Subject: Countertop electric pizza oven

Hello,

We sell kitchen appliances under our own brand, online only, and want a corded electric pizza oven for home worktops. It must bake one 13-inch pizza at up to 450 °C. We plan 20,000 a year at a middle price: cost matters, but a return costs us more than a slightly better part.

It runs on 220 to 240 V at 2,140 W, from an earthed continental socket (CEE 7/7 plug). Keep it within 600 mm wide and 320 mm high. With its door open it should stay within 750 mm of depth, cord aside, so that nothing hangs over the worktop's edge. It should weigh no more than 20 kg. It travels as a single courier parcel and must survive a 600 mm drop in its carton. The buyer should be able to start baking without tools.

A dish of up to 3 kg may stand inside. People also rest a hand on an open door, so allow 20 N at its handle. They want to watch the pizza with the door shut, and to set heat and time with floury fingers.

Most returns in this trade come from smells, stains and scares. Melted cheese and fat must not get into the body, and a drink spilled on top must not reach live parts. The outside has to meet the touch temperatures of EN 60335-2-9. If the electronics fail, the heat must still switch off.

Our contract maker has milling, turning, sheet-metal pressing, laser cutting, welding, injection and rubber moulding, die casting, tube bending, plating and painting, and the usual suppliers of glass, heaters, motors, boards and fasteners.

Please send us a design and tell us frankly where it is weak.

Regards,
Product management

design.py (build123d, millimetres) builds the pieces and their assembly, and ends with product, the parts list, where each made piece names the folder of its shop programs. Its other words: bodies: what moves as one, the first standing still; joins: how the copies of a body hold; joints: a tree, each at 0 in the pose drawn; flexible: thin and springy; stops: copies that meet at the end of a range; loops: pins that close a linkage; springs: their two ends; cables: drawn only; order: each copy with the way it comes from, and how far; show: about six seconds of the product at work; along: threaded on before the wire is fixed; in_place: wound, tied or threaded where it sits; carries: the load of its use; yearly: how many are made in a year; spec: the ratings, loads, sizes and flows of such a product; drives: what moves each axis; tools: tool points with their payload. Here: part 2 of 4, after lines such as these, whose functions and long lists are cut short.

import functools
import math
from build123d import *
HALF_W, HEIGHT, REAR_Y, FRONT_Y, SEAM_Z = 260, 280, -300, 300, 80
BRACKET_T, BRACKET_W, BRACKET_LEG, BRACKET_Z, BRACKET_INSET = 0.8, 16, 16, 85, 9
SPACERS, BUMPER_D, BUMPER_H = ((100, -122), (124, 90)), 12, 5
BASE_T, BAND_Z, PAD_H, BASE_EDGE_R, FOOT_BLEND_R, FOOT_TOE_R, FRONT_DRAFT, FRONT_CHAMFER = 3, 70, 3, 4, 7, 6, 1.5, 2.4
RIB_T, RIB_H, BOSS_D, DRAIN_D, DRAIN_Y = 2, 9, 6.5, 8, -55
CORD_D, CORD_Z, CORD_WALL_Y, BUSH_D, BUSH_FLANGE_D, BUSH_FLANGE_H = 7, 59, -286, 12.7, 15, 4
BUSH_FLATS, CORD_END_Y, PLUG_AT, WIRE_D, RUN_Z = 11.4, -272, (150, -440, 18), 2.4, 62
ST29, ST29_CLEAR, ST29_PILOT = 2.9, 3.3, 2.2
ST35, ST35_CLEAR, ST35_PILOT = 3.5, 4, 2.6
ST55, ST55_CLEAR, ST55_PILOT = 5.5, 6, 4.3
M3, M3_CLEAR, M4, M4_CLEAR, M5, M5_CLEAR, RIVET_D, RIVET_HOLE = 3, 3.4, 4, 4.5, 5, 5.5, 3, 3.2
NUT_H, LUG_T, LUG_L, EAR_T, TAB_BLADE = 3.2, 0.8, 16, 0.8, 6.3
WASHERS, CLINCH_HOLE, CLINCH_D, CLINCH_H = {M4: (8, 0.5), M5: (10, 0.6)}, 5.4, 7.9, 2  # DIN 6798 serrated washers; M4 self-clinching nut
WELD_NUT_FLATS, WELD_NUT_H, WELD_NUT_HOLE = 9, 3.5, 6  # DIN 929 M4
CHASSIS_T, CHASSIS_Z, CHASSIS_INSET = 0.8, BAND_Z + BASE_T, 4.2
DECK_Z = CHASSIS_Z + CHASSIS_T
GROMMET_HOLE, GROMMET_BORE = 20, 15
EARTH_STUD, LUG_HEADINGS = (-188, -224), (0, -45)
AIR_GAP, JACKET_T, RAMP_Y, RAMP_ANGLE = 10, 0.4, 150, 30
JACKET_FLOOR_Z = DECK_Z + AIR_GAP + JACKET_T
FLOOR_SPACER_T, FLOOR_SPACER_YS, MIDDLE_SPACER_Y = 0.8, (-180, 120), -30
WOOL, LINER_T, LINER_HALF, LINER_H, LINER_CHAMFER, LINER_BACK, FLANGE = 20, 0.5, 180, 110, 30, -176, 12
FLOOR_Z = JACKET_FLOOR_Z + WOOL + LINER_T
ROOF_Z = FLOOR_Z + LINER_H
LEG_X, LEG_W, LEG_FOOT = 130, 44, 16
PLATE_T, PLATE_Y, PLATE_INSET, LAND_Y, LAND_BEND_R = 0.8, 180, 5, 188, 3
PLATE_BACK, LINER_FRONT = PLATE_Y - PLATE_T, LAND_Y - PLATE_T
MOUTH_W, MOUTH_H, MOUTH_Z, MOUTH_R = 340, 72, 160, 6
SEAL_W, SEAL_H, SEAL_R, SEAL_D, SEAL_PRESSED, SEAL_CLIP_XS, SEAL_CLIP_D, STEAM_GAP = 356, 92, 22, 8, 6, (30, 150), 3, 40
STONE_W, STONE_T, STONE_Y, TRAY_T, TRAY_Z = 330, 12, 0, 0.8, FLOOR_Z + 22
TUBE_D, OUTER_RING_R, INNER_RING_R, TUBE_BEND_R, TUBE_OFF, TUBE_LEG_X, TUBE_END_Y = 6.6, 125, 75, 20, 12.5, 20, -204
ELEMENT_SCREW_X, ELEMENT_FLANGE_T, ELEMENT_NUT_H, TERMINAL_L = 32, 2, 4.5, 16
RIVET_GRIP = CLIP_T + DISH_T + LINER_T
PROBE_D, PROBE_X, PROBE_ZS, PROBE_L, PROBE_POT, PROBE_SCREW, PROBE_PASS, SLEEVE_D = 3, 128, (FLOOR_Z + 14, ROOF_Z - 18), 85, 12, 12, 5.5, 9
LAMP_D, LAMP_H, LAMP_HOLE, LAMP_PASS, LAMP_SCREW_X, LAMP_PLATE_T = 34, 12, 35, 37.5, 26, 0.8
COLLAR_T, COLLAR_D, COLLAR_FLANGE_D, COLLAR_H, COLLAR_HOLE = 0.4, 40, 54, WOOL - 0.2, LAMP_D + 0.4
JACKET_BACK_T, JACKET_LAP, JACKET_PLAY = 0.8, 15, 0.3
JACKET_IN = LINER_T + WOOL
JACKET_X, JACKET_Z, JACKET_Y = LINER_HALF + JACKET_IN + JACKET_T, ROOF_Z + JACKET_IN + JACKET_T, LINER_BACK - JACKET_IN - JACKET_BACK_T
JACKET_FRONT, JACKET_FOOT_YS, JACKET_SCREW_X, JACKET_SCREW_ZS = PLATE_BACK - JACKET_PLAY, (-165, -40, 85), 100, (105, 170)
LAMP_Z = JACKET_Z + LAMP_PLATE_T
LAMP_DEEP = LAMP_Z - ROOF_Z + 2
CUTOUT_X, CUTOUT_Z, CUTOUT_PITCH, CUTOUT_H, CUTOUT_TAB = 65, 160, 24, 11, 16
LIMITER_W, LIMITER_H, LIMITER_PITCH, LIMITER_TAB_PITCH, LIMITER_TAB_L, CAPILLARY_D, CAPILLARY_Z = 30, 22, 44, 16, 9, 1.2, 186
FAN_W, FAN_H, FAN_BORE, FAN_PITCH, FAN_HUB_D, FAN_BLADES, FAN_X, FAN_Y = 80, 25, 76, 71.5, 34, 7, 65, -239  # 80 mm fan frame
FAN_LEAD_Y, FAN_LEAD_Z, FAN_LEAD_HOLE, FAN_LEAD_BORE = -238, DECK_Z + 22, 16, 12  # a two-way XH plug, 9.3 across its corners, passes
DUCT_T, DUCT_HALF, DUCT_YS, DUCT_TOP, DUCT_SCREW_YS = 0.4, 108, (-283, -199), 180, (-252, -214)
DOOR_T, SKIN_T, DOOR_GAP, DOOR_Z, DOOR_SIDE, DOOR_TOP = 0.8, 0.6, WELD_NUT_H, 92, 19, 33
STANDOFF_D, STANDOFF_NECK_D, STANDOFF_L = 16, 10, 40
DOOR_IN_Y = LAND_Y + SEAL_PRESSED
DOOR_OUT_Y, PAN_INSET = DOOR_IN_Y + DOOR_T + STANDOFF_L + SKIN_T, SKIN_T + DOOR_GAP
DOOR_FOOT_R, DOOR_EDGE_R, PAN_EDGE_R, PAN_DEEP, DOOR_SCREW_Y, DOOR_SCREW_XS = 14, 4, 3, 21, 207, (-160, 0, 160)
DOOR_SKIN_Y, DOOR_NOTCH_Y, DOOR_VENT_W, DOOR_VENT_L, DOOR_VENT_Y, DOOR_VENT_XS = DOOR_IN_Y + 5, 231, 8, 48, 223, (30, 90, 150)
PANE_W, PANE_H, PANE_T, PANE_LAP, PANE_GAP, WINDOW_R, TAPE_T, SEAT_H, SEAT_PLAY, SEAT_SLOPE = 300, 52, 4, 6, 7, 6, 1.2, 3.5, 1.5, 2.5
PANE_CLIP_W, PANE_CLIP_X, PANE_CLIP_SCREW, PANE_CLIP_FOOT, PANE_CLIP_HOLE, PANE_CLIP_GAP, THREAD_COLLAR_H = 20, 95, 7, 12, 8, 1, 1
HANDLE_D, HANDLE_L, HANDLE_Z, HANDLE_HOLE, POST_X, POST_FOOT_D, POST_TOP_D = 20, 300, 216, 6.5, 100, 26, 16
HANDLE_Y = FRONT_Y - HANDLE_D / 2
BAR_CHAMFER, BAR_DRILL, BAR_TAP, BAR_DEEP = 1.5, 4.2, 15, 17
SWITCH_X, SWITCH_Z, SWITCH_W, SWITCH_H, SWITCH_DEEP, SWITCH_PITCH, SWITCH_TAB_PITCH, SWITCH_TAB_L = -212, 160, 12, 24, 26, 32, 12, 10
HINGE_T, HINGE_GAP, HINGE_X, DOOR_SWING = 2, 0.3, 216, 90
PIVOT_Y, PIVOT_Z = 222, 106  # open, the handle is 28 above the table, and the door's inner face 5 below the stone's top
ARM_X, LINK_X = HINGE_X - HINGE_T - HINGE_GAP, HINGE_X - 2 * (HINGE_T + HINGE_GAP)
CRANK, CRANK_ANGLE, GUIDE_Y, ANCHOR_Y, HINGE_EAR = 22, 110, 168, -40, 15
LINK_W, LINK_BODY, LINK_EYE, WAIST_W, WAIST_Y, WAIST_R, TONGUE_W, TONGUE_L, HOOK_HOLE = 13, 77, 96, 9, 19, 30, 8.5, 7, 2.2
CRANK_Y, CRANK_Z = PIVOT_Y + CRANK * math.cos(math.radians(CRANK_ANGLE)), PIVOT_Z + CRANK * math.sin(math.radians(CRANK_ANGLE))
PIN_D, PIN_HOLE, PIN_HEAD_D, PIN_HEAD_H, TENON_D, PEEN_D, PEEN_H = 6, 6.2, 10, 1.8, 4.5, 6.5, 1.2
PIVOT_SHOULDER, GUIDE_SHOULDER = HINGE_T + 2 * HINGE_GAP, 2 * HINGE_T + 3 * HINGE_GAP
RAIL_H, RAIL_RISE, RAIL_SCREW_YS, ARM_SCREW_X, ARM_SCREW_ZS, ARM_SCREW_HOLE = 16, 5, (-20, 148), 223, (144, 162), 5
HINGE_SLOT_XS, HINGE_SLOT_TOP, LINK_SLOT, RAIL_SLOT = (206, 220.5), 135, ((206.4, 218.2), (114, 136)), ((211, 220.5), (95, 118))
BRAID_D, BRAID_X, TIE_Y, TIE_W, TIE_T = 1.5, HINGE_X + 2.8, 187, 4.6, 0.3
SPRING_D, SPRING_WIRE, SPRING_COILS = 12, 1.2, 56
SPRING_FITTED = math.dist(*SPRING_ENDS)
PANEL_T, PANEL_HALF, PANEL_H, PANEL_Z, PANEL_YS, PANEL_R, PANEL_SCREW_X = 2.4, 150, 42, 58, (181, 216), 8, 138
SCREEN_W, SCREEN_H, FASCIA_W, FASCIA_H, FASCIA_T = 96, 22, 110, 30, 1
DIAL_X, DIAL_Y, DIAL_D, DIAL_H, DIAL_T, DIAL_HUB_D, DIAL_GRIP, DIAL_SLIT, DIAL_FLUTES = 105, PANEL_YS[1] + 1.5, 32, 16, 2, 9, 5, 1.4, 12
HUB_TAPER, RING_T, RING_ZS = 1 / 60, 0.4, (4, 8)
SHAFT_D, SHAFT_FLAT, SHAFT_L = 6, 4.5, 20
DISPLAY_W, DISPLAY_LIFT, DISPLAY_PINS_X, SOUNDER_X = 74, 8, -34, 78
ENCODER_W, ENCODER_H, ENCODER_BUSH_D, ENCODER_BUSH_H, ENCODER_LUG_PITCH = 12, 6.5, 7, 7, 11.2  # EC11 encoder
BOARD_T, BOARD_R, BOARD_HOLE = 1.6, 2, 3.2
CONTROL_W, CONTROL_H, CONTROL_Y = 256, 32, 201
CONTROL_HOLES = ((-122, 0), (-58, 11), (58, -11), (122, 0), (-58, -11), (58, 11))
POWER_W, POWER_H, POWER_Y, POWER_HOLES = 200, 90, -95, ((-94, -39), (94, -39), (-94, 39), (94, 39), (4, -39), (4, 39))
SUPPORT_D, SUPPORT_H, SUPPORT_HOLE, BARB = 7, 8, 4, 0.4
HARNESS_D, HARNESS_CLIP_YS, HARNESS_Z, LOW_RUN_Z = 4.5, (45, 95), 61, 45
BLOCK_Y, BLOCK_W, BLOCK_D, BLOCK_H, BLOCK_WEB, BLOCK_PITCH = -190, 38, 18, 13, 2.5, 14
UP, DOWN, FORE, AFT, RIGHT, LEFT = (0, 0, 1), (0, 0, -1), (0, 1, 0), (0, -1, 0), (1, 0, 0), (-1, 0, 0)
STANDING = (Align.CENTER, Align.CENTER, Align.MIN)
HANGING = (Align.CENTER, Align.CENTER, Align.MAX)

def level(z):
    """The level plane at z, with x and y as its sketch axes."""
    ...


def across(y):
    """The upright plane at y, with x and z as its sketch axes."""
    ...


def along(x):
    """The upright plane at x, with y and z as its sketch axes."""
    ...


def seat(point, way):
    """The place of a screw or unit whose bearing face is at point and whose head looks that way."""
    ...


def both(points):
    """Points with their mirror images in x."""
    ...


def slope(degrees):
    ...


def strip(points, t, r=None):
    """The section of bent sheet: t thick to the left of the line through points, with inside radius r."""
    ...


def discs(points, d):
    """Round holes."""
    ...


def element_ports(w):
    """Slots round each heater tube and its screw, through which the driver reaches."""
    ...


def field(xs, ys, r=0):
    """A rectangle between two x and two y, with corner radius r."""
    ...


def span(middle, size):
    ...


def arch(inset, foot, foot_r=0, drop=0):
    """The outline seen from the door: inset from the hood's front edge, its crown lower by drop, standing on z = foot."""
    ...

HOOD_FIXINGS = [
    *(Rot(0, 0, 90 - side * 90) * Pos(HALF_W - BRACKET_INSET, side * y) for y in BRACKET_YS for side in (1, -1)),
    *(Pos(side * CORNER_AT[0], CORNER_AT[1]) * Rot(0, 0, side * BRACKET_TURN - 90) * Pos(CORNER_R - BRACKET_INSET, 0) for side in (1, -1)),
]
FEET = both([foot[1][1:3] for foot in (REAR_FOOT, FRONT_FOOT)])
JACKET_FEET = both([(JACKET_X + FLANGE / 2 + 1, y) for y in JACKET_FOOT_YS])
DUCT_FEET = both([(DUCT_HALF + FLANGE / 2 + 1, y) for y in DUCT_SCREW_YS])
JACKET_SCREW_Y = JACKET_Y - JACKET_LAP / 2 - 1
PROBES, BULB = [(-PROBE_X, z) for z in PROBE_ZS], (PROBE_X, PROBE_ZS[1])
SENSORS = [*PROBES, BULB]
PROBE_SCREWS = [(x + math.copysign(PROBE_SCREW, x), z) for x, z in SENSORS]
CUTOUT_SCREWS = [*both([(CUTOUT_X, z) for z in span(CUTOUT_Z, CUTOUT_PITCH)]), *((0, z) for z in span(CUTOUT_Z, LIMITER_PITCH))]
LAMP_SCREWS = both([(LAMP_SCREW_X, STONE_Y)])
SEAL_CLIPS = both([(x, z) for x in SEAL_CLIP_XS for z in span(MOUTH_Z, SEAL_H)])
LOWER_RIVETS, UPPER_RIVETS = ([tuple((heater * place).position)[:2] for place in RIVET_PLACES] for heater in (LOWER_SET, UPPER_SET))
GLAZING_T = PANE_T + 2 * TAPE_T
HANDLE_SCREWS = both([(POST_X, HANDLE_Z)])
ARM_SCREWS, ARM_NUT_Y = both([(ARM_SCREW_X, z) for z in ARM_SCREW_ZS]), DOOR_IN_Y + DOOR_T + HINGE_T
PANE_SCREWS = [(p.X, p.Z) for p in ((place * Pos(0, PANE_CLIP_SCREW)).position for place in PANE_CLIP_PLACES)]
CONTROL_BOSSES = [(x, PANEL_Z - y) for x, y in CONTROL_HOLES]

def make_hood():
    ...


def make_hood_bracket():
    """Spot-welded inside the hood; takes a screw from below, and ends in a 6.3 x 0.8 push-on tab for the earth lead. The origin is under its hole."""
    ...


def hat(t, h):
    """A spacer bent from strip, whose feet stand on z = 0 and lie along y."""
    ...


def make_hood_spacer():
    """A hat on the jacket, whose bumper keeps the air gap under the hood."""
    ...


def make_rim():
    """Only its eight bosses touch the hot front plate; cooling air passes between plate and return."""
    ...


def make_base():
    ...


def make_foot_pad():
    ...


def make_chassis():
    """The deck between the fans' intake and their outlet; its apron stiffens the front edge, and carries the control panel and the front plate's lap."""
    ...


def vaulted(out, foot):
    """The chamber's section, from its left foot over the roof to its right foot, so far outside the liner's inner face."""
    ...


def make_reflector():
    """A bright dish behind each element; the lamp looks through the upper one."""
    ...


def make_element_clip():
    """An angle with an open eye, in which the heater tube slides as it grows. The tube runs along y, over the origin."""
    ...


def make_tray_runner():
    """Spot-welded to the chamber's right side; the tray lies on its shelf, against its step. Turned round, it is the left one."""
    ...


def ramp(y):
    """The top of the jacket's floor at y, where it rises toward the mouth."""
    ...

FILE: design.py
def make_jacket_floor():
    """Shuts the insulation in from below. The fans' air runs between it and the deck, and up its ramp to the front plate's lowest slots."""
    x, tip = JACKET_X - JACKET_T - JACKET_PLAY, LINER_FRONT - 4
    shoulder = Plane((0, *ramp(JACKET_FRONT - 1)), x_dir=RIGHT, z_dir=(0, -slope(RAMP_ANGLE), 1))
    with BuildPart() as floor:
        extrude(along(0) * strip([ramp(tip), ramp(RAMP_Y), (JACKET_Y, JACKET_FLOOR_Z)], JACKET_T), amount=x, both=True)
        fillet(floor.edges().filter_by(Axis.Z).group_by(Axis.Y)[0], 3)
        with BuildSketch(shoulder):  # its narrower tip enters the land
            add(field((LINER_HALF + FLANGE, HALF_W), (0, FLANGE), 1))
            mirror(about=Plane.YZ)
        extrude(amount=1, both=True, mode=Mode.SUBTRACT)
    return floor.part


def make_floor_spacer():
    """A hat whose feet are spot-welded under the jacket's floor, and whose crown is screwed to the deck."""
    with BuildPart() as spacer:
        add(hat(FLOOR_SPACER_T, AIR_GAP))
        Hole(ST35_PILOT / 2)
    return spacer.part


def make_jacket():
    """Covers the insulation's top and sides, up to the front plate."""
    t, x = JACKET_T, JACKET_X + FLANGE + 1
    rear = JACKET_Y - JACKET_LAP
    with BuildPart() as jacket:
        extrude(across(rear) * strip([(-x, DECK_Z), *vaulted(JACKET_IN, DECK_Z), (x, DECK_Z)], t), amount=JACKET_FRONT - rear, dir=FORE)
        extrude(level(DECK_Z) * discs(JACKET_FEET, ST35_CLEAR), amount=t, mode=Mode.SUBTRACT)
        for points, d in (([(0, STONE_Y)], LAMP_HOLE), (LAMP_SCREWS, ST35_CLEAR), (both([(JACKET_SCREW_X, JACKET_SCREW_Y)]), ST35_CLEAR)):
            extrude(level(JACKET_Z) * discs(points, d), amount=-t, mode=Mode.SUBTRACT)
        extrude(along(0) * discs([(JACKET_SCREW_Y, z) for z in JACKET_SCREW_ZS], ST35_CLEAR), amount=HALF_W, both=True, mode=Mode.SUBTRACT)
    return jacket.part


def make_lamp_plate():
    """Spot-welded on the thin jacket, to give the lamp's screws their thread."""
    with BuildPart() as plate:
        extrude(field(span(0, 2 * LAMP_SCREW_X + 12), span(0, LAMP_HOLE + 16), 5), amount=LAMP_PLATE_T)
        Hole(LAMP_HOLE / 2)
        with Locations(*both([(LAMP_SCREW_X, 0)])):
            Hole(ST29_PILOT / 2)
    return plate.part


def make_jacket_back():
    t, bend = JACKET_BACK_T, 1 + JACKET_BACK_T
    x, z, y, rear = JACKET_X - JACKET_T, JACKET_Z - JACKET_T, JACKET_Y + t, JACKET_Y - JACKET_LAP
    zs = (JACKET_SCREW_ZS[0] - 15, JACKET_SCREW_ZS[1] + 15)
    with BuildPart() as back:
        with BuildSketch(across(y)) as outline:
            Polygon(*reversed(vaulted(JACKET_IN - bend, JACKET_FLOOR_Z + JACKET_PLAY)), align=None)
            fillet(outline.vertices(), 3)
        extrude(amount=t, dir=AFT)
        extrude(level(zs[0]) * strip([(x, rear), (x, y), (-x, y), (-x, rear)], t), amount=zs[1] - zs[0], dir=UP)
        extrude(along(0) * strip([(y, z - 6), (y, z), (rear, z)], t), amount=JACKET_SCREW_X + 40, both=True)
        extrude(across(y) * element_ports(TUBE_D + 6), amount=t, dir=AFT, mode=Mode.SUBTRACT)
        for points, d in ((SENSORS, PROBE_D + 0.6), (PROBE_SCREWS + CUTOUT_SCREWS, ST29_PILOT)):
            extrude(across(y) * discs(points, d), amount=t, dir=AFT, mode=Mode.SUBTRACT)
        extrude(level(z) * discs(both([(JACKET_SCREW_X, JACKET_SCREW_Y)]), ST35_PILOT), amount=-t, mode=Mode.SUBTRACT)
        extrude(along(0) * discs([(JACKET_SCREW_Y, h) for h in JACKET_SCREW_ZS], ST35_PILOT), amount=HALF_W, both=True, mode=Mode.SUBTRACT)
    return back.part


def make_air_duct():
    """A chimney round both fans: it leads their air up the jacket's back and guards the live terminals."""
    t, x, (rear, front) = DUCT_T, DUCT_HALF, DUCT_YS
    foot, ys = DECK_Z + 1 + t, (DUCT_SCREW_YS[0] - 10, front - 2)
    with BuildPart() as duct:
        extrude(level(foot) * strip([(-x, front), (-x, rear), (x, rear), (x, front)], t, 1.5), amount=DUCT_TOP - foot, dir=UP)
        extrude(across(ys[0]) * strip([(x - t, foot + 5), (x - t, DECK_Z), (x + FLANGE + 1, DECK_Z)], t), amount=ys[1] - ys[0], dir=FORE)
        extrude(across(ys[0]) * strip([(-x - FLANGE - 1, DECK_Z), (t - x, DECK_Z), (t - x, foot + 5)], t), amount=ys[1] - ys[0], dir=FORE)
        fillet(duct.edges().filter_by(Axis.X).group_by(Axis.Y)[-1].group_by(Axis.Z)[-1], 5)
        extrude(level(DECK_Z) * discs(DUCT_FEET, ST35_CLEAR), amount=t, mode=Mode.SUBTRACT)
        extrude(along(0) * discs([(FAN_LEAD_Y, FAN_LEAD_Z)], FAN_LEAD_HOLE), amount=HALF_W, both=True, mode=Mode.SUBTRACT)
    return duct.part


# ======================================================================== door
def door_outline(inset):
    return arch(DOOR_SIDE + inset, DOOR_Z + inset, DOOR_FOOT_R - inset, DOOR_TOP - DOOR_SIDE)


def window(grow, r):
    """The pane's outline, larger all round by grow."""
    return field(span(0, PANE_W + 2 * grow), span(MOUTH_Z, PANE_H + 2 * grow), r)


@functools.cache
def door_front_form(inset, back):
    """The door's front as a solid, inset from its skin: a pan with a raised seat for the outer pane."""
    face, grow = DOOR_OUT_Y - inset, SEAT_PLAY + (SKIN_T - inset) / 2
    with BuildPart() as form:
        extrude(across(back) * door_outline(inset), amount=face - back, dir=FORE)
        fillet(form.edges().group_by(Axis.Y)[-1], DOOR_EDGE_R - inset)
        loft([across(face) * window(grow + SEAT_SLOPE, grow + SEAT_SLOPE + 3), across(face + SEAT_H) * window(grow, grow + 3)], ruled=True)
    return form.part


@functools.cache
def door_back_form(inset, front):
    """The door's inner pan as a solid, inset from its skin."""
    with BuildPart() as form:
        extrude(across(DOOR_IN_Y + inset) * door_outline(PAN_INSET + inset), amount=front - DOOR_IN_Y - inset, dir=FORE)
        fillet(form.edges().group_by(Axis.Y)[0], PAN_EDGE_R - inset)
    return form.part


def door_foot_openings(d):
    """Seen from below: the holes of the screws that join the door's halves, and the notches that the hinges swing through."""
    with BuildSketch() as openings:
        add(discs([(x, DOOR_SCREW_Y) for x in DOOR_SCREW_XS], d))
        for side in (1, -1):
            add(field([side * x for x in HINGE_SLOT_XS], (DOOR_IN_Y - 5, DOOR_NOTCH_Y)))
    return openings.sketch


def door_vents():
    """Seen from above: the slots by which air enters the door's foot and leaves its top."""
    with BuildSketch() as vents:
        with Locations(*both([(x, DOOR_VENT_Y) for x in DOOR_VENT_XS])):
            SlotOverall(DOOR_VENT_L, DOOR_VENT_W)
    return vents.sketch


def make_door_front():
    """The cool skin. It meets the hot pan only at three nuts under its foot, and through the handle's two ceramic standoffs."""
    with BuildPart() as skin:
        add(door_front_form(0, DOOR_SKIN_Y))
        add(door_front_form(SKIN_T, DOOR_IN_Y), mode=Mode.SUBTRACT)
        extrude(across(DOOR_OUT_Y) * window(-PANE_LAP, WINDOW_R), amount=SEAT_H + 1, both=True, mode=Mode.SUBTRACT)
        extrude(across(DOOR_OUT_Y) * discs(HANDLE_SCREWS, M5_CLEAR), amount=1, both=True, mode=Mode.SUBTRACT)
        extrude(level(DOOR_Z) * door_foot_openings(ARM_SCREW_HOLE), amount=DOOR_EDGE_R, both=True, mode=Mode.SUBTRACT)
        extrude(door_vents(), amount=HEIGHT, mode=Mode.SUBTRACT)
    return skin.part


def make_door_back():
    """The hot pan, which carries hinges, handle, inner glazing and insulation; its wide holes let it grow."""
    with BuildPart() as pan:
        add(door_back_form(0, DOOR_IN_Y + PAN_DEEP))
        add(door_back_form(DOOR_T, DOOR_IN_Y + PAN_DEEP + 1), mode=Mode.SUBTRACT)
        with BuildSketch(across(DOOR_IN_Y)):
            add(window(-PANE_LAP, WINDOW_R))
            add(discs(PANE_SCREWS, M3_CLEAR))
            add(discs(ARM_SCREWS, ARM_SCREW_HOLE))
            add(discs(HANDLE_SCREWS, HANDLE_HOLE))
            for side in (1, -1):
                add(field([side * x for x in HINGE_SLOT_XS], (DOOR_Z, HINGE_SLOT_TOP)))
        extrude(amount=PAN_EDGE_R, both=True, mode=Mode.SUBTRACT)
        extrude(level(DOOR_Z + PAN_INSET) * door_foot_openings(WELD_NUT_HOLE), amount=PAN_EDGE_R, both=True, mode=Mode.SUBTRACT)
    return pan.part


def pane_clip_strip():
    """The pane clip as it is bent, without its threaded collar."""
    top = 2 * GLAZING_T + PANE_GAP
    with BuildPart() as clip:
        extrude(Plane.YZ * strip([(-PANE_LAP, top), (PANE_CLIP_GAP, top), (PANE_CLIP_GAP, 0), (PANE_CLIP_FOOT, 0)], DOOR_T, DOOR_T), amount=PANE_CLIP_W / 2, both=True)
        fillet(clip.edges().filter_by(Axis.Z).group_by(Axis.Y)[-1], 3)
        extrude(Plane.XZ * discs([(0, top / 2)], PANE_CLIP_HOLE), amount=PANE_CLIP_FOOT, dir=FORE, mode=Mode.SUBTRACT)  # the die's pilot, and a heat break
    return clip.part


def make_pane_clip():
    """Presses inner and middle pane on the pan; its upright lies along their edge, which keeps it from turning. Its screw has 3.6 turns in an extruded collar."""
    with BuildPart() as clip:
        add(pane_clip_strip())
        with Locations((0, PANE_CLIP_SCREW)):
            Cylinder((M3 + DOOR_T) / 2, DOOR_T + THREAD_COLLAR_H, align=STANDING)
            Hole(M3 / 2)
    return clip.part


@functools.cache
def post_form():
    """The handle post as a solid cone along z, with the bar's saddle at its top."""
    reach = HANDLE_Y - DOOR_OUT_Y
    with BuildPart() as form:
        Cone(POST_FOOT_D / 2, POST_TOP_D / 2, reach - 7, align=STANDING)
        with Locations((0, 0, reach)):
            Cylinder(HANDLE_D / 2, HANDLE_L, rotation=(0, 90, 0), mode=Mode.SUBTRACT)
    return form.part


def make_handle_post():
    with BuildPart() as post:
        add(post_form())
        Cone(M5_CLEAR / 2 + 0.6, M5_CLEAR / 2, HANDLE_Y - DOOR_OUT_Y, align=STANDING, mode=Mode.SUBTRACT)
    return post.part


def make_handle_bar():
    with BuildPart() as bar:
        Cylinder(HANDLE_D / 2, HANDLE_L, rotation=(0, 90, 0))
        chamfer(bar.edges().filter_by(GeomType.CIRCLE), BAR_CHAMFER)
        for x in (POST_X, -POST_X):
            with BuildSketch(Plane.XY):
                with Locations((x, -HANDLE_D / 2)):
                    Polygon((0, 0), (M5 / 2, 0), (M5 / 2, BAR_TAP), (BAR_DRILL / 2, BAR_TAP), (BAR_DRILL / 2, BAR_DEEP), (0, BAR_DEEP + BAR_DRILL / 2 / slope(59)), align=None)
            revolve(axis=Axis((x, 0, 0), FORE), mode=Mode.SUBTRACT)
    return bar.part


# ======================================================================== hinges
def make_hinge_plate():
    """The fixed rail: its nose carries the door, an ear the link's guide, and a post the tongue that the spring hooks into. It lies from x = 0 toward -x."""
    (low, high), post = span(PIVOT_Z, RAIL_H), ANCHOR_Y - TONGUE_L
    with BuildPart() as plate:
        with BuildSketch(Plane.YZ) as outline:
            Polygon((post - HINGE_EAR / 2, low), (PIVOT_Y, low), (PIVOT_Y, high), (GUIDE_Y, high), (GUIDE_Y, high + RAIL_RISE), (post - HINGE_EAR / 2, high), align=None)
            with Locations((PIVOT_Y, PIVOT_Z)):
                Circle(RAIL_H / 2)
            add(field(span(GUIDE_Y, HINGE_EAR), (low, CRANK_Z + HINGE_EAR / 2), 7))
            add(field((post - HINGE_EAR, post), (low, CRANK_Z + TONGUE_W / 2), 4))
            with Locations((ANCHOR_Y - TONGUE_L, CRANK_Z)):
                SlotCenterToCenter(2 * TONGUE_L, TONGUE_W)
            fillet([v for v in outline.vertices() if high - 0.01 < v.Y < high + RAIL_RISE and post - 1 < v.X < PIVOT_Y - 1], 4)
            fillet(outline.vertices().sort_by_distance((post, CRANK_Z - TONGUE_W / 2))[0], 2)
            add(discs([(PIVOT_Y, PIVOT_Z), (GUIDE_Y, CRANK_Z)], TENON_D + 0.1), mode=Mode.SUBTRACT)
            add(discs([(ANCHOR_Y, CRANK_Z)], HOOK_HOLE), mode=Mode.SUBTRACT)
            add(discs([(y, PIVOT_Z) for y in RAIL_SCREW_YS], CLINCH_HOLE), mode=Mode.SUBTRACT)
        extrude(amount=-HINGE_T)
    return plate.part


def make_right_hinge_arm():
    """The door's half of the hinge: an eye on the pivot, a crank for the link, and a flange with two clinch nuts on the inner skin."""
    t, x, y = HINGE_T, ARM_X - HINGE_T, DOOR_IN_Y + DOOR_T
    zs, bend, eye = (ARM_SCREW_ZS[0] - 7, ARM_SCREW_ZS[1] + 7), 2 * HINGE_T, RAIL_H / 2
    with BuildPart() as arm:
        with BuildSketch(along(x)) as outline:
            corners = [(PIVOT_Y - eye, PIVOT_Z - eye), (PIVOT_Y + eye, PIVOT_Z - eye), (PIVOT_Y + eye, CRANK_Z), (y + 16, zs[1] + 3), (y + bend, zs[1] + 3), (y + bend, zs[0] - 8)]
            Polygon(*corners, align=None)
            fillet([v for v in outline.vertices() if abs(v.X - y - bend) > 0.01], 5)
            add(discs([(PIVOT_Y, PIVOT_Z)], PIN_HOLE), mode=Mode.SUBTRACT)
            add(discs([(CRANK_Y, CRANK_Z)], TENON_D + 0.1), mode=Mode.SUBTRACT)
        extrude(amount=t)
        extrude(level(zs[0]) * strip([(x, y + bend + 3), (x, y), (ARM_SCREW_X + 7, y)], t), amount=zs[1] - zs[0], dir=UP)
        fillet(arm.edges().filter_by(Axis.Y).group_by(Axis.X)[-1], 4)
        extrude(across(y) * discs([(ARM_SCREW_X, z) for z in ARM_SCREW_ZS], CLINCH_HOLE), amount=t, dir=FORE, mode=Mode.SUBTRACT)
    return arm.part


def make_left_hinge_arm():
    with BuildPart() as arm:
        add(mirror(make_right_hinge_arm(), about=Plane.YZ, mode=Mode.PRIVATE))
    return arm.part


def link_reach(door_angle):
    """From the crank pin to the guide pin, with the door so far open."""
    a = math.radians(CRANK_ANGLE - door_angle)
    return math.hypot(PIVOT_Y + CRANK * math.cos(a) - GUIDE_Y, PIVOT_Z + CRANK * math.sin(a) - CRANK_Z)


def make_spring_link():
    """Leads from the arm's crank to the spring; the end of its slot stops the open door, and its waist then clears the pivot's head. The origin is in the crank's eye."""
    with BuildPart() as link:
        with BuildSketch(Plane.YZ):
            for length, width in ((LINK_BODY, LINK_W), (LINK_EYE, TONGUE_W)):
                with Locations((-length / 2, 0)):
                    SlotCenterToCenter(length, width)
            with Locations(*[(-WAIST_Y, z) for z in span(0, WAIST_W + 2 * WAIST_R)]):
                Circle(WAIST_R, mode=Mode.SUBTRACT)
            Circle(PIN_HOLE / 2, mode=Mode.SUBTRACT)
            near, far = link_reach(0) - 2, link_reach(DOOR_SWING) - (PIN_HOLE - PIN_D) / 2
            with Locations((-(near + far) / 2, 0)):
                SlotCenterToCenter(far - near, PIN_HOLE, mode=Mode.SUBTRACT)
            with Locations((-LINK_EYE, 0)):
                Circle(HOOK_HOLE / 2, mode=Mode.SUBTRACT)
        extrude(amount=HINGE_T / 2, both=True)
    return link.part


def pin_section(shoulder, peened=True):
    """Half the section of a shouldered pin, whose tenon stands on z = 0; before it is peened, the tenon is longer."""
    tail = PEEN_H * (PEEN_D / TENON_D) ** 2
    end = [(TENON_D / 2, HINGE_T), (PEEN_D / 2, HINGE_T), (PEEN_D / 2, HINGE_T + PEEN_H), (0, HINGE_T + PEEN_H)] if peened else [(TENON_D / 2, HINGE_T + tail), (0, HINGE_T + tail)]
    head = -shoulder - PIN_HEAD_H
    return [(0, head), (PIN_HEAD_D / 2 - 0.6, head), (PIN_HEAD_D / 2, head + 0.6), (PIN_HEAD_D / 2, -shoulder), (PIN_D / 2, -shoulder), (PIN_D / 2, 0), (TENON_D / 2, 0), *end]


def shouldered_pin(shoulder, peened=True):
    with BuildPart() as pin:
        with BuildSketch(Plane.XZ):
            Polygon(*pin_section(shoulder, peened), align=None)
        revolve(axis=Axis.Z)
    return pin.part


def make_pivot_pin():
    return shouldered_pin(PIVOT_SHOULDER)


def make_guide_pin():
    return shouldered_pin(GUIDE_SHOULDER)


def make_door_spring():
    with BuildPart() as spring:
        Cylinder(SPRING_D / 2, SPRING_FITTED, align=STANDING)
        Hole(SPRING_D / 2 - SPRING_WIRE)
    return spring.part


# ======================================================================== controls and boards
def panel_form(inset):
    """The control panel as a solid, inset from its skin."""
    with BuildPart() as form:
        extrude(across(PANEL_YS[0]) * field(span(0, 2 * (PANEL_HALF - inset)), span(PANEL_Z, PANEL_H - 2 * inset), PANEL_R - inset), amount=PANEL_YS[1] - PANEL_YS[0] - inset, dir=FORE, taper=1.5)
        fillet(form.edges().group_by(Axis.Y)[-1], 3.5 - inset)
    return form.part


def panel_skin():
    """All that the panel's cavity leaves free: the form, less the fascia's recess and the openings in its face."""
    with BuildPart() as skin:
        add(panel_form(0))
        extrude(across(PANEL_YS[1]) * field(span(0, FASCIA_W + 0.6), span(PANEL_Z, FASCIA_H + 0.6), 3.3), amount=FASCIA_T, dir=AFT, mode=Mode.SUBTRACT)
        with BuildSketch(across(PANEL_YS[1])):
            add(field(span(0, SCREEN_W), span(PANEL_Z, SCREEN_H), 2))
            add(discs(both([(DIAL_X, PANEL_Z)]), DIAL_HUB_D + 1.5))
            with Locations((SOUNDER_X, PANEL_Z)):
                with GridLocations(4.5, 0, 3, 1):
                    SlotOverall(12, 2, rotation=90)  # for the sounder
        extrude(amount=PANEL_T, dir=AFT, mode=Mode.SUBTRACT)
    return skin.part


def make_control_panel():
    wall = PANEL_YS[1] - PANEL_T
    with BuildPart() as panel:
        add(panel_skin())
        add(panel_form(PANEL_T), mode=Mode.SUBTRACT)
        for points, y, d, pilot in ((CONTROL_BOSSES, CONTROL_Y, BOSS_D, ST29_PILOT + 0.2), (both([(PANEL_SCREW_X, PANEL_Z)]), PLATE_BACK, 2 * ST35, ST35_PILOT + 0.5)):
            lean = (wall - y) * slope(0.55)
            with Locations(*[seat((x, y, z), FORE) for x, z in points]):
                Cone(d / 2, d / 2 + lean, wall - y + 0.5, align=STANDING)
                Cone(pilot / 2, pilot / 2 - lean, wall - y, align=STANDING, mode=Mode.SUBTRACT)
    return panel.part


def make_fascia():
    with BuildPart() as fascia:
        extrude(field(span(0, FASCIA_W), span(0, FASCIA_H), 3), amount=FASCIA_T)
    return fascia.part


def flatted(d, flat):
    """A round shaft's section with one flat."""
    with BuildSketch() as section:
        Circle(d / 2)
        split(bisect_by=Plane.XZ.offset(d / 2 - flat))
    return section.sketch


def dial_skin():
    """The dial as a solid: a fluted cone with a dimple for the fingertip."""
    with BuildPart() as skin:
        Cone(DIAL_D / 2, DIAL_D / 2 - 0.5, DIAL_H, align=STANDING)
        fillet(skin.edges().sort_by(Axis.Z)[-1], 1.5)
        with PolarLocations(DIAL_D / 2 + 3.3, DIAL_FLUTES, start_angle=180 / DIAL_FLUTES):
            Cone(3.8, 4.4, DIAL_H, align=STANDING, mode=Mode.SUBTRACT)
        with Locations((0, DIAL_D / 4, DIAL_H + 7.4)):
            Sphere(8, mode=Mode.SUBTRACT)
    return skin.part


def make_dial():
    """A cap whose slit hub a spring ring keeps tight on the encoder's flatted shaft, 6 with a flat at 4.5."""
    tip, grip = CONTROL_Y + ENCODER_H + SHAFT_L - DIAL_Y, flatted(SHAFT_D - 0.09, SHAFT_FLAT - 0.09)
    with BuildPart() as dial:
        add(dial_skin())
        Cone(DIAL_D / 2 - DIAL_T - 0.5, DIAL_D / 2 - DIAL_T - 1, DIAL_H - DIAL_T, align=STANDING, mode=Mode.SUBTRACT)
        Cone(DIAL_HUB_D / 2, DIAL_HUB_D / 2 + HUB_TAPER * (DIAL_H - 1), DIAL_H - 1, align=STANDING)
        extrude(grip, amount=tip, mode=Mode.SUBTRACT)
        Cone(SHAFT_D / 2 + 0.7, SHAFT_D / 2 + 0.6, tip - DIAL_GRIP - 1, align=STANDING, mode=Mode.SUBTRACT)
        with Locations((0, 0, tip - DIAL_GRIP - 1)):
            Cone(SHAFT_D / 2 + 0.6, SHAFT_D / 2 - 0.4, 1, align=STANDING, mode=Mode.SUBTRACT)  # lead-in
        extrude(field(span(0, DIAL_HUB_D + 2), span(0, DIAL_SLIT)), amount=tip, taper=1, mode=Mode.SUBTRACT)
        with Locations((0, 0, tip)):
            Cone(1.4, 1.3, DIAL_H - DIAL_T - tip, align=STANDING, mode=Mode.SUBTRACT)
    return dial.part


def bare_board(w, h, holes):
    with BuildPart() as board:
        extrude(field(span(0, w), span(0, h), BOARD_R), amount=BOARD_T)
        with Locations(*holes):
            Hole(BOARD_HOLE / 2)
    return board.part


def make_power_board():
    return bare_board(POWER_W, POWER_H, POWER_HOLES)


def make_control_board():
    with BuildPart() as board:
        add(bare_board(CONTROL_W, CONTROL_H, CONTROL_HOLES))
        with BuildSketch():
            with GridLocations(2 * DIAL_X, ENCODER_LUG_PITCH, 2, 2):
                SlotOverall(2.8, 1.5)  # for the encoders' lugs
        extrude(amount=BOARD_T, mode=Mode.SUBTRACT)
    return board.part


def turned(*section):
    """A round part from half its section, as (radius, z)."""
    with BuildPart() as part:
        with BuildSketch(Plane.XZ):
            Polygon(*section, align=None)
        revolve(axis=Axis.Z)
    return part.part


def pan_screw(d, length, head_d, head_h, point, tip):
    """A pan head screw with a cross recess; its shank points down from z = 0."""
    with BuildPart() as screw:
        add(turned((0, -length), (tip / 2, -length), (d / 2, point - length), (d / 2, 0), (head_d / 2, 0), (head_d / 2, 0.55 * head_h), (0.33 * head_d, head_h), (0, head_h)))
        with BuildSketch(level(head_h)):
            Rectangle(0.55 * head_d, 0.22 * d)
            Rectangle(0.22 * d, 0.55 * head_d)
        extrude(amount=-head_h / 2, mode=Mode.SUBTRACT)
    return screw.part


def make_tapping_screw(d, length):
    return pan_screw(d, length, 1.9 * d, 0.83 * d, 0.8 * d, 0.2 * d)


def make_washer(d=M4):
    """A serrated washer, pressed flat."""
    outer, t = WASHERS[d]
    return turned((d / 2 + 0.15, 0), (outer / 2, 0), (outer / 2, t), (d / 2 + 0.15, t))


def make_locking_screw(d, length):
    """A machine screw with a captive serrated washer, whose face lies on z = 0."""
    outer, t = WASHERS[d]
    with BuildPart() as screw:
        Cylinder(outer / 2, t, align=STANDING)
        with Locations((0, 0, t)):
            add(pan_screw(d, length, *{M4: (8, 3.1), M5: (9.5, 3.7)}[d], 0.12 * d, 0.76 * d))
    return screw.part


def make_machine_screw(length):
    """An M3 pan head screw to ISO 7045."""
    return pan_screw(M3, length, 5.6, 2.4, 0.36, 2.3)


def make_weld_nut():
    """Its welding face lies on z = 0, and its pilot stands in the sheet below."""
    with BuildPart() as nut:
        with BuildSketch():
            RegularPolygon(WELD_NUT_FLATS / 2, 6, major_radius=False)
        extrude(amount=WELD_NUT_H)
        Cylinder(WELD_NUT_HOLE / 2 - 0.05, 0.55, align=HANGING)
        Hole(M4 / 2)
    return nut.part

def make_standoff():
    """A shouldered ceramic bush: its neck passes the door's insulation, and its shoulder keeps that in the pan."""
    bore, neck, r = M5_CLEAR / 2, STANDOFF_NECK_D / 2, STANDOFF_D / 2
    return turned((bore, 0), (neck - 0.5, 0), (neck, 0.5), (neck, WOOL), (r, WOOL), (r, STANDOFF_L - 0.5), (r - 0.5, STANDOFF_L), (bore, STANDOFF_L))


def make_board_support():
    """Snaps into the deck, which lies under z = 0, and into the board at its other end."""
    deck, board, top = SUPPORT_HOLE / 2 - 0.05, BOARD_HOLE / 2 - 0.05, SUPPORT_H + BOARD_T
    foot = [(0, -CHASSIS_T - 4), (1, -CHASSIS_T - 4), (deck + BARB, -CHASSIS_T), (deck, -CHASSIS_T), (deck, 0), (SUPPORT_D / 2, 0)]
    return turned(*foot, (SUPPORT_D / 2, SUPPORT_H), (board, SUPPORT_H), (board, top), (board + BARB, top), (0.8, top + 4), (0, top + 4))


def make_clinch_nut():
    return turned((M4 / 2, -0.9), (CLINCH_HOLE / 2, -0.9), (CLINCH_HOLE / 2, 0), (CLINCH_D / 2, 0), (CLINCH_D / 2, CLINCH_H), (M4 / 2, CLINCH_H))


def make_hub_ring():
    """A slit spring-steel ring, a little closer than the dial's hub that it grips."""
    low, high = ((DIAL_HUB_D / 2 + HUB_TAPER * z - 0.04, z) for z in RING_ZS)
    with BuildPart() as ring:
        add(turned(low, (low[0] + RING_T, low[1]), (high[0] + RING_T, high[1]), high))
        extrude(field(span(0, 1), (0, DIAL_HUB_D)), amount=DIAL_H, mode=Mode.SUBTRACT)
    return ring.part


def make_nut():
    with BuildPart() as nut:
        with BuildSketch():
            RegularPolygon(3.5, 6, major_radius=False)
            Circle(M4 / 2, mode=Mode.SUBTRACT)
        extrude(amount=NUT_H)
    return nut.part


def make_rivet():
    r = RIVET_D / 2
    head = [(2.6, 0), (2.2, 1), (1.2, 1.6), (0, 1.8)]
    return turned(*[(a, -RIVET_GRIP - b) for a, b in reversed(head)], (r, -RIVET_GRIP), (r, 0), *head)


def make_bumper():
    return turned((0, -BUMPER_H), (BUMPER_D / 2 - 1, -BUMPER_H), (BUMPER_D / 2, 0), (0, 0))


def make_stone():
    with BuildPart() as stone:
        extrude(field(span(0, STONE_W), span(0, STONE_W), 6), amount=STONE_T)
        chamfer(stone.edges().group_by(Axis.Z)[0] + stone.edges().group_by(Axis.Z)[-1], 1)
    return stone.part


def make_element():
    """A sheathed tube in two rings round the origin, with its flange and nuts, ceramic seals and 6.3 x 0.8 push-on tabs."""
    outer, inner, r, x = OUTER_RING_R, INNER_RING_R, TUBE_BEND_R, TUBE_LEG_X
    end, wall, turn = TUBE_END_Y - STONE_Y, LINER_BACK - STONE_Y, (OUTER_RING_R - INNER_RING_R) / 2
    knee = Vector(x + r, -math.sqrt((outer + r) ** 2 - (x + r) ** 2))
    gap = math.degrees(math.asin((turn + 8) / (inner + turn)))
    polar = lambda radius, degrees: Vector(radius, 0).rotate(Axis.Z, degrees)
    flip = lambda p: Vector(-p.X, p.Y)
    half = [Vector(x, end), Vector(x, knee.Y), knee * (outer / (outer + r)), polar(outer, 90 - gap), polar(inner, 90 - gap)]
    with BuildPart() as element:
        with BuildLine() as path:
            last = Line(half[0], half[1])
            for point in [*half[2:], *map(flip, reversed(half[1:]))]:
                last = TangentArc(last @ 1, point, tangent=last % 1)
            Line(last @ 1, flip(half[0]))
        sweep(across(end) * discs([(x, 0)], TUBE_D), path=path.line)
        extrude(across(wall) * field(span(0, 2 * ELEMENT_SCREW_X + 14), span(0, 14), 3), amount=ELEMENT_FLANGE_T, dir=FORE)
        extrude(across(wall) * discs(both([(ELEMENT_SCREW_X, 0)]), 2 * M4), amount=ELEMENT_NUT_H, dir=FORE)
        extrude(across(wall) * discs(both([(ELEMENT_SCREW_X, 0)]), M4), amount=ELEMENT_NUT_H, dir=FORE, mode=Mode.SUBTRACT)
        extrude(across(end) * discs(both([(x, 0)]), TUBE_D - 1), amount=TERMINAL_L - 9, dir=AFT)
        with Locations(*both([(x, end - TERMINAL_L + 5, 0)])):
            Box(TAB_BLADE, 10, 0.8)
    return element.part


def make_floor_wool():
    """Board between liner and jacket floor, bevelled to the ramp, with holes for the rivets that stand into it."""
    front = JACKET_FRONT - 1
    with BuildPart() as wool:
        with BuildSketch(Plane.YZ):
            Polygon((LINER_BACK, JACKET_FLOOR_Z), ramp(RAMP_Y), ramp(front), (front, JACKET_FLOOR_Z + WOOL), (LINER_BACK, JACKET_FLOOR_Z + WOOL), align=None)
        extrude(amount=JACKET_X - 1, both=True)
        extrude(level(JACKET_FLOOR_Z) * discs(LOWER_RIVETS, 8), amount=WOOL, mode=Mode.SUBTRACT)
    return wool.part


def make_roof_wool():
    with BuildPart() as wool:
        extrude(across(LINER_BACK) * strip(vaulted(LINER_T, FLOOR_Z + 2), WOOL, 1.5), amount=JACKET_FRONT - LINER_BACK, dir=FORE)
        extrude(level(ROOF_Z) * discs([(0, STONE_Y)], COLLAR_D), amount=WOOL + 2, mode=Mode.SUBTRACT)
        extrude(level(ROOF_Z + LINER_T) * discs([(0, STONE_Y)], COLLAR_FLANGE_D + 1), amount=COLLAR_T, mode=Mode.SUBTRACT)  # where the collar's flange presses it in
    return wool.part


def make_back_wool():
    """Felt behind the chamber, which grows 2.5 into it when hot; pierced for tubes, probes and screws, and notched over the liner's feet."""
    with BuildPart() as wool:
        with BuildSketch(across(LINER_BACK - LINER_T)):
            Polygon(*reversed(vaulted(JACKET_IN - 1, JACKET_FLOOR_Z)), align=None)
            add(element_ports(10), mode=Mode.SUBTRACT)
            add(discs(SENSORS, SLEEVE_D), mode=Mode.SUBTRACT)
            add(discs(PROBE_SCREWS + CUTOUT_SCREWS, 5), mode=Mode.SUBTRACT)
            for x in (LEG_X, -LEG_X):
                add(field(span(x, LEG_W + 4), span(JACKET_FLOOR_Z, 4)), mode=Mode.SUBTRACT)
        extrude(amount=WOOL, dir=AFT)
    return wool.part


def make_probe_sleeve():
    """Lines a probe's hole in the felt, and covers the liner's wider hole."""
    return turned((PROBE_D / 2, 0), (SLEEVE_D / 2, 0), (SLEEVE_D / 2, WOOL), (PROBE_D / 2, WOOL))


def make_door_wool():
    """Fills the door's inner pan between the hinges, with a window for the glazing and a rebate over the clips' feet."""
    y = DOOR_IN_Y + DOOR_T
    with BuildPart() as wool:
        with BuildSketch(across(y)):
            add(door_outline(PAN_INSET + PAN_EDGE_R))
            add(field(span(0, 2 * HINGE_SLOT_XS[0] - 4), (0, HEIGHT)), mode=Mode.INTERSECT)
            add(window(TAPE_T + PANE_CLIP_GAP + 1, 3), mode=Mode.SUBTRACT)
            add(discs(HANDLE_SCREWS, STANDOFF_NECK_D), mode=Mode.SUBTRACT)
        extrude(amount=WOOL, dir=FORE)
        extrude(across(y) * window(TAPE_T + PANE_CLIP_FOOT + 1, 3), amount=5, dir=FORE, mode=Mode.SUBTRACT)
    return wool.part


def make_rope_seal():
    """Hollow glass-fibre rope as the door presses it, from 8 to 6, with the wire clips that snap into the front plate. Steam leaves between its ends."""
    h = SEAL_PRESSED
    with BuildPart() as seal:
        with BuildSketch(across(LAND_Y)):
            add(field(span(0, SEAL_W + SEAL_D), span(MOUTH_Z, SEAL_H + SEAL_D), SEAL_R + SEAL_D / 2))
            add(field(span(0, SEAL_W - SEAL_D), span(MOUTH_Z, SEAL_H - SEAL_D), SEAL_R - SEAL_D / 2), mode=Mode.SUBTRACT)
        extrude(amount=h, dir=FORE)
        fillet(seal.edges().group_by(Axis.Y)[0] + seal.edges().group_by(Axis.Y)[-1], h / 2 - 0.7)
        extrude(across(LAND_Y) * field(span(0, STEAM_GAP), (MOUTH_Z, HEIGHT)), amount=h, dir=FORE, mode=Mode.SUBTRACT)
        r = SEAL_CLIP_D / 2
        with Locations(*[seat((x, LAND_Y, z), AFT) for x, z in SEAL_CLIPS]):
            add(turned((0, -1), (r, -1), (r, PLATE_T), (r + 0.5, PLATE_T), (r - 0.5, PLATE_T + 1.6), (0, PLATE_T + 1.6)))
    return seal.part


def make_pane():
    with BuildPart() as pane:
        extrude(field(span(0, PANE_W), span(0, PANE_H), 3), amount=PANE_T / 2, both=True)
    return pane.part


def make_pane_tape():
    """Glass-fibre tape, folded round a pane's edge and pressed from 1.5 to 1.2."""
    with BuildPart() as tape:
        extrude(field(span(0, PANE_W + 2 * TAPE_T), span(0, PANE_H + 2 * TAPE_T), 3 + TAPE_T), amount=GLAZING_T / 2, both=True)
        extrude(field(span(0, PANE_W - 2 * PANE_LAP), span(0, PANE_H - 2 * PANE_LAP), WINDOW_R), amount=GLAZING_T, both=True, mode=Mode.SUBTRACT)
        add(make_pane(), mode=Mode.SUBTRACT)
    return tape.part


def make_pane_spacer():
    """A frame of square glass-fibre rope between inner and middle pane, pressed from 8 to 7; it bulges out to the clips."""
    out = TAPE_T + PANE_CLIP_GAP
    with BuildPart() as spacer:
        extrude(field(span(0, PANE_W + 2 * out), span(0, PANE_H + 2 * out), 3 + out), amount=PANE_GAP / 2, both=True)
        extrude(field(span(0, PANE_W - 2 * PANE_LAP), span(0, PANE_H - 2 * PANE_LAP), WINDOW_R), amount=PANE_GAP, both=True, mode=Mode.SUBTRACT)
    return spacer.part


def eared(d, pitch, t, holes):
    """The flange of a screwed unit: a disc with two ears along y."""
    with BuildPart() as flange:
        with BuildSketch():
            Circle(d / 2)
            SlotCenterToCenter(pitch, 8, rotation=90)
            add(discs([(0, y) for y in span(0, pitch)], holes), mode=Mode.SUBTRACT)
        extrude(amount=t)
    return flange.part


def make_lamp_holder():
    """Ceramic G9 oven lamp holder, on its steel flange."""
    deep = LAMP_DEEP
    with BuildPart() as holder:
        add(eared(LAMP_D + 8, 2 * LAMP_SCREW_X, EAR_T, ST29_CLEAR))
        add(turned((0, -6), (LAMP_D / 2 - 2, -6), (LAMP_D / 2 - 2, -deep), (LAMP_D / 2, -deep), (LAMP_D / 2, 0), (11, 0), (10, LAMP_H), (0, LAMP_H)))
    return holder.part


def make_lamp_glass():
    deep, r = LAMP_DEEP, LAMP_D / 2
    return turned((0, -6), (5, -6), (6, -deep - 6), (r - 5, -deep - 6), (r - 4, -deep), (r - 4, 6 - deep), (r - 2, 6 - deep), (r - 2, -deep), (r, -deep), (r - 1, -deep - 8), (r - 6, -deep - 12), (0, -deep - 13))


def sheath(pot):
    """A sensor's sheath, which points down from its one-screw flange, and the pot of that height above it."""
    with BuildPart() as sensor:
        with BuildSketch():
            with Locations((PROBE_SCREW / 2, 0)):
                SlotCenterToCenter(PROBE_SCREW, 10)
            add(discs([(PROBE_SCREW, 0)], ST29_CLEAR), mode=Mode.SUBTRACT)
        extrude(amount=EAR_T)
        add(turned((0, -PROBE_L), (PROBE_D / 2 - 0.5, -PROBE_L), (PROBE_D / 2, 1 - PROBE_L), (PROBE_D / 2, 0), (2.5, 0), (2.5, pot), (0, pot)))
    return sensor.part


def make_probe():
    """Sheathed type K thermocouple."""
    return sheath(PROBE_POT)


def make_limiter():
    """Two-pole capillary safety limiter: a switch with its reset button and four 6.3 x 0.8 push-on tabs, and a bulb that stands in the chamber."""
    x, y, run, rise = BULB[0], BULB[1] - CUTOUT_Z, CAPILLARY_Z - CUTOUT_Z, PROBE_POT / 2
    with BuildPart() as limiter:
        add(eared(LIMITER_W / 2, LIMITER_PITCH, EAR_T, ST29_CLEAR))
        extrude(field(span(0, LIMITER_W), span(0, LIMITER_W), 3), amount=LIMITER_H)
        with Locations((0, 0, LIMITER_H)):
            Cylinder(2.5, 4, align=STANDING)
            with GridLocations(LIMITER_TAB_PITCH, LIMITER_TAB_PITCH, 2, 2):
                Box(TAB_BLADE, 0.8, LIMITER_TAB_L, align=STANDING)
        with Locations((x, y)):
            add(sheath(rise + 2))
        start = (LIMITER_TAB_PITCH / 2, 0, rise)
        with BuildLine() as capillary:
            FilletPolyline(start, (start[0], run, rise), (x, run, rise), (x, y, rise), radius=6)
        sweep(Plane(start, z_dir=FORE) * discs([(0, 0)], CAPILLARY_D), path=capillary.line)
    return limiter.part


def make_cutout():
    """Half-inch disc cut-out with two 6.3 x 0.8 push-on tabs."""
    with BuildPart() as cutout:
        add(eared(18, CUTOUT_PITCH, EAR_T, ST29_CLEAR))
        Cylinder(8, CUTOUT_H, align=STANDING)
        with Locations(*both([(CUTOUT_TAB - 6, 0, CUTOUT_H)])):
            Box(12, TAB_BLADE, 0.8, align=HANGING)
    return cutout.part


def make_door_switch():
    """Snap-action switch with two 6.3 x 0.8 push-on tabs; its plunger is drawn as the shut door holds it in."""
    with BuildPart() as switch:
        with BuildSketch():
            add(field(span(0, SWITCH_W + 4), span(0, SWITCH_PITCH + 8), 3))
            add(discs([(0, y) for y in span(0, SWITCH_PITCH)], ST29_CLEAR), mode=Mode.SUBTRACT)
        extrude(amount=EAR_T)
        Box(SWITCH_W, SWITCH_H, SWITCH_DEEP, align=HANGING)
        Cylinder(2.5, DOOR_IN_Y - PLATE_Y, align=STANDING)
        with Locations(*[(0, y, -SWITCH_DEEP) for y in span(0, SWITCH_TAB_PITCH)]):
            Box(TAB_BLADE, 0.8, SWITCH_TAB_L, align=HANGING)
    return switch.part


def make_fan_frame():
    with BuildPart() as frame:
        extrude(field(span(0, FAN_W), span(0, FAN_W), 5), amount=FAN_H)
        with BuildSketch(level(7)):
            Rectangle(FAN_W, FAN_W)
            Circle(FAN_W / 2 + 0.5, mode=Mode.SUBTRACT)
        extrude(amount=FAN_H - 11, mode=Mode.SUBTRACT)
        Cylinder(FAN_BORE / 2, FAN_H, align=STANDING, mode=Mode.SUBTRACT)
        with GridLocations(FAN_PITCH, FAN_PITCH, 2, 2):
            Hole(ST55_PILOT / 2)
        with BuildSketch(level(FAN_H)):
            Circle(FAN_HUB_D / 2)
            for heading in (45, 135):
                Rectangle(FAN_BORE + 2, 3, rotation=heading)
        extrude(amount=-2.5)
        with Locations((0, 0, FAN_H - 1)):
            Cylinder(FAN_HUB_D / 2 - 4, 15, align=HANGING)  # the stator
        Cylinder(1.55, FAN_H - 3, align=STANDING, mode=Mode.SUBTRACT)
    return frame.part


def make_fan_rotor():
    with BuildPart() as blade:
        with Locations(Pos(FAN_BORE / 4 + 7, 0, 11) * Rot(42, 0, 0)):
            Box(FAN_BORE / 2 - 11, 21, 1.2)
        Cylinder(FAN_BORE / 2 - 1, FAN_H, align=STANDING, mode=Mode.INTERSECT)
    with BuildPart() as rotor:
        Cylinder(FAN_HUB_D / 2, FAN_H - 6, align=STANDING)
        with PolarLocations(0, FAN_BLADES):
            with Locations((0, 0, -1.5)):
                add(blade)
        with Locations((0, 0, 5)):
            Cylinder(FAN_HUB_D / 2 - 3.5, FAN_H, align=STANDING, mode=Mode.SUBTRACT)  # the magnet ring's bore
            Cylinder(1.5, FAN_H - 10.5, align=STANDING)
    return rotor.part


def make_encoder_body():
    with BuildPart() as body:
        Box(ENCODER_W, ENCODER_W, ENCODER_H, align=STANDING)
        Cylinder(ENCODER_BUSH_D / 2, ENCODER_H + ENCODER_BUSH_H, align=STANDING)
        with Locations((0, 0, 2)):
            Cylinder(SHAFT_D / 2 + 0.03, SHAFT_L, align=STANDING, mode=Mode.SUBTRACT)
    return body.part


def make_encoder_shaft():
    with BuildPart() as shaft:
        extrude(level(2) * discs([(0, 0)], SHAFT_D), amount=ENCODER_H + ENCODER_BUSH_H)
        extrude(level(2) * flatted(SHAFT_D, SHAFT_FLAT), amount=ENCODER_H + SHAFT_L - 2)
    return shaft.part


def make_display():
    """OLED module on its four-pin header and a foam pad."""
    with BuildPart() as display:
        with Locations((DISPLAY_PINS_X, 0)):
            Box(2.5, 10, DISPLAY_LIFT, align=STANDING)
        with Locations((DISPLAY_W / 2 - 6, 0)):
            Box(6, 14, DISPLAY_LIFT, align=STANDING)
        with Locations((0, 0, DISPLAY_LIFT)):
            Box(DISPLAY_W, SCREEN_H + 2, 1.2, align=STANDING)
            Box(DISPLAY_W - 12, SCREEN_H - 2, 3, align=STANDING)
    return display.part


def make_terminal_block():
    """Three-way screw terminal; the wires enter along y."""
    with BuildPart() as block:
        Box(BLOCK_W, BLOCK_D, BLOCK_H, align=STANDING)
        with Locations(*both([(BLOCK_PITCH / 2, 0, BLOCK_WEB)])):
            Box(6, BLOCK_D, BLOCK_H, align=STANDING, mode=Mode.SUBTRACT)
            Hole(ST29_CLEAR / 2)
        with GridLocations(BLOCK_PITCH, BLOCK_D - 7, 3, 2):
            with Locations((0, 0, BLOCK_H)):
                Cylinder(2, 2, align=HANGING, mode=Mode.SUBTRACT)
    return block.part


def make_cord_bush():
    """Split snap-in strain relief bush with two flats, which squeezes the cord; its flange stands on z = 0."""
    bore, r, grip = CORD_D / 2, BUSH_D / 2 - 0.1, BASE_T + 0.2
    with BuildPart() as bush:
        add(turned((bore, -grip - 6), (r - 0.8, -grip - 6), (r + 0.6, -grip), (r, -grip), (r, 0), (BUSH_FLANGE_D / 2, 0), (BUSH_FLANGE_D / 2, BUSH_FLANGE_H), (bore, BUSH_FLANGE_H)))
        fillet(bush.edges().group_by(Axis.Z)[-1], 1.5)
        with Locations(*both([(BUSH_FLATS / 2 - 0.1 + BUSH_D / 2, 0)])):
            Box(BUSH_D, BUSH_D, grip + 6, align=HANGING, mode=Mode.SUBTRACT)
    return bush.part


def make_grommet(hole, bore, wall):
    """A rubber grommet round a sheet that lies from z = 0 to z = wall."""
    r, lip = hole / 2, hole / 8
    return turned((bore / 2, -lip), (r + lip / 2, -lip), (r + lip, 0), (r, 0), (r, wall), (r + lip / 2, wall), (r - lip / 4, wall + lip), (bore / 2, wall + lip))


def make_cable_clip():
    """A self-adhesive hook; its cable runs along y."""
    r, z = HARNESS_D / 2 + 0.3, CHASSIS_Z - HARNESS_Z
    with BuildPart() as clip:
        Box(16, 16, 1.5, align=STANDING)
        extrude(Plane.XZ * strip([(-r, 1), (-r, z + r), (r, z + r), (r, z - r)], 1.2, 2), amount=4, both=True)
    return clip.part


def make_cable_tie():
    """A steel band round the hinge plate, which holds the door's earth braid against it."""
    low, high = span(0, RAIL_H)
    with BuildPart() as tie:
        with BuildSketch(Plane.XZ):
            bundle = Polygon((-HINGE_T, low), (0, low), (BRAID_D + 0.1, 0), (0, high), (-HINGE_T, high), align=None)
            offset(amount=TIE_T)
            add(bundle, mode=Mode.SUBTRACT)
        extrude(amount=TIE_W / 2, both=True)
    return tie.part


def make_ring_lug():
    with BuildPart() as lug:
        with BuildSketch():
            Circle(4)
            add(field((0, LUG_L), span(0, 4)))
            Circle(2.15, mode=Mode.SUBTRACT)
        extrude(amount=LUG_T)
        with Locations((LUG_L - 3, 0, 0)):
            Box(6, 4, 3.5, align=STANDING)
    return lug.part


def make_plug():
    """Earthed plug to CEE 7/7: pins 4.8 across and 19 apart. The cord enters at the origin."""
    with BuildPart() as plug:
        add(turned((0, 0), (5, 0), (7, 18), (16, 28), (18, 30), (18, 50), (0, 50)))
        with Locations(*both([(9.5, 0, 50)])):
            Cylinder(2.4, 19, align=STANDING)
    return plug.part


# ======================================================================== assembly
if __name__ == "__main__":
    st29_short, st29, st35, st35_short = make_tapping_screw(ST29, 6.5), make_tapping_screw(ST29, 9.5), make_tapping_screw(ST35, 9.5), make_tapping_screw(ST35, 6.5)
    st55, m4_short, m4, m4_long, m5 = make_tapping_screw(ST55, 9.5), *(make_locking_screw(M4, length) for length in (6, 8, 12)), make_locking_screw(M5, 100)
    m3, weld_nut, standoff, support = make_machine_screw(5), make_weld_nut(), make_standoff(), make_board_support()
    floor_spacer, sleeve = make_floor_spacer(), make_probe_sleeve()
    bracket, spacer, bumper, pad = make_hood_bracket(), make_hood_spacer(), make_bumper(), make_foot_pad()
    reflector, element, element_clip, rivet, runner = make_reflector(), make_element(), make_element_clip(), make_rivet(), make_tray_runner()
    probe, cutout, fan_frame, fan_rotor = make_probe(), make_cutout(), make_fan_frame(), make_fan_rotor()
    grommet, duct_grommet = make_grommet(GROMMET_HOLE, GROMMET_BORE, CHASSIS_T), make_grommet(FAN_LEAD_HOLE, FAN_LEAD_BORE, DUCT_T)
    pane, tape, pane_clip, post = make_pane(), make_pane_tape(), make_pane_clip(), make_handle_post()
    hinge_plate, link, pivot_pin, guide_pin, spring = make_hinge_plate(), make_spring_link(), make_pivot_pin(), make_guide_pin(), make_door_spring()
    dial, encoder, encoder_shaft, nut, lug = make_dial(), make_encoder_body(), make_encoder_shaft(), make_nut(), make_ring_lug()
    cable_clip, washer, clinch_nut, hub_ring = make_cable_clip(), make_washer(), make_clinch_nut(), make_hub_ring()
    sides = ((1, RIGHT), (-1, LEFT))
    control = seat((0, CONTROL_Y, PANEL_Z), FORE)
    stud = seat((*EARTH_STUD, CHASSIS_Z), DOWN)
    door_stud = seat((ARM_SCREW_X, ARM_NUT_Y + CLINCH_H, ARM_SCREW_ZS[0]), FORE)
    lamp = Pos(0, STONE_Y, LAMP_Z) * Rot(0, 0, 90)

    assembly = Compound(children=[
        Location() * make_base(),  # Base-1
        Location() * make_hood(),  # Hood-1
        Location() * make_rim(),  # Rim-1
        *[Pos(x, y) * pad for x, y in FEET],  # Foot pad
        *[place * Pos(0, 0, BRACKET_Z) * bracket for place in HOOD_FIXINGS],  # Hood bracket
        *[place * seat((0, 0, BRACKET_Z - BASE_T), DOWN) * st35 for place in HOOD_FIXINGS],  # Hood screw
        seat((0, CORD_WALL_Y - 0.1, CORD_Z), AFT) * make_cord_bush(),  # Cord bush-1
        seat(PLUG_AT, RIGHT) * make_plug(),  # Plug-1

        Location() * make_chassis(),  # Chassis-1
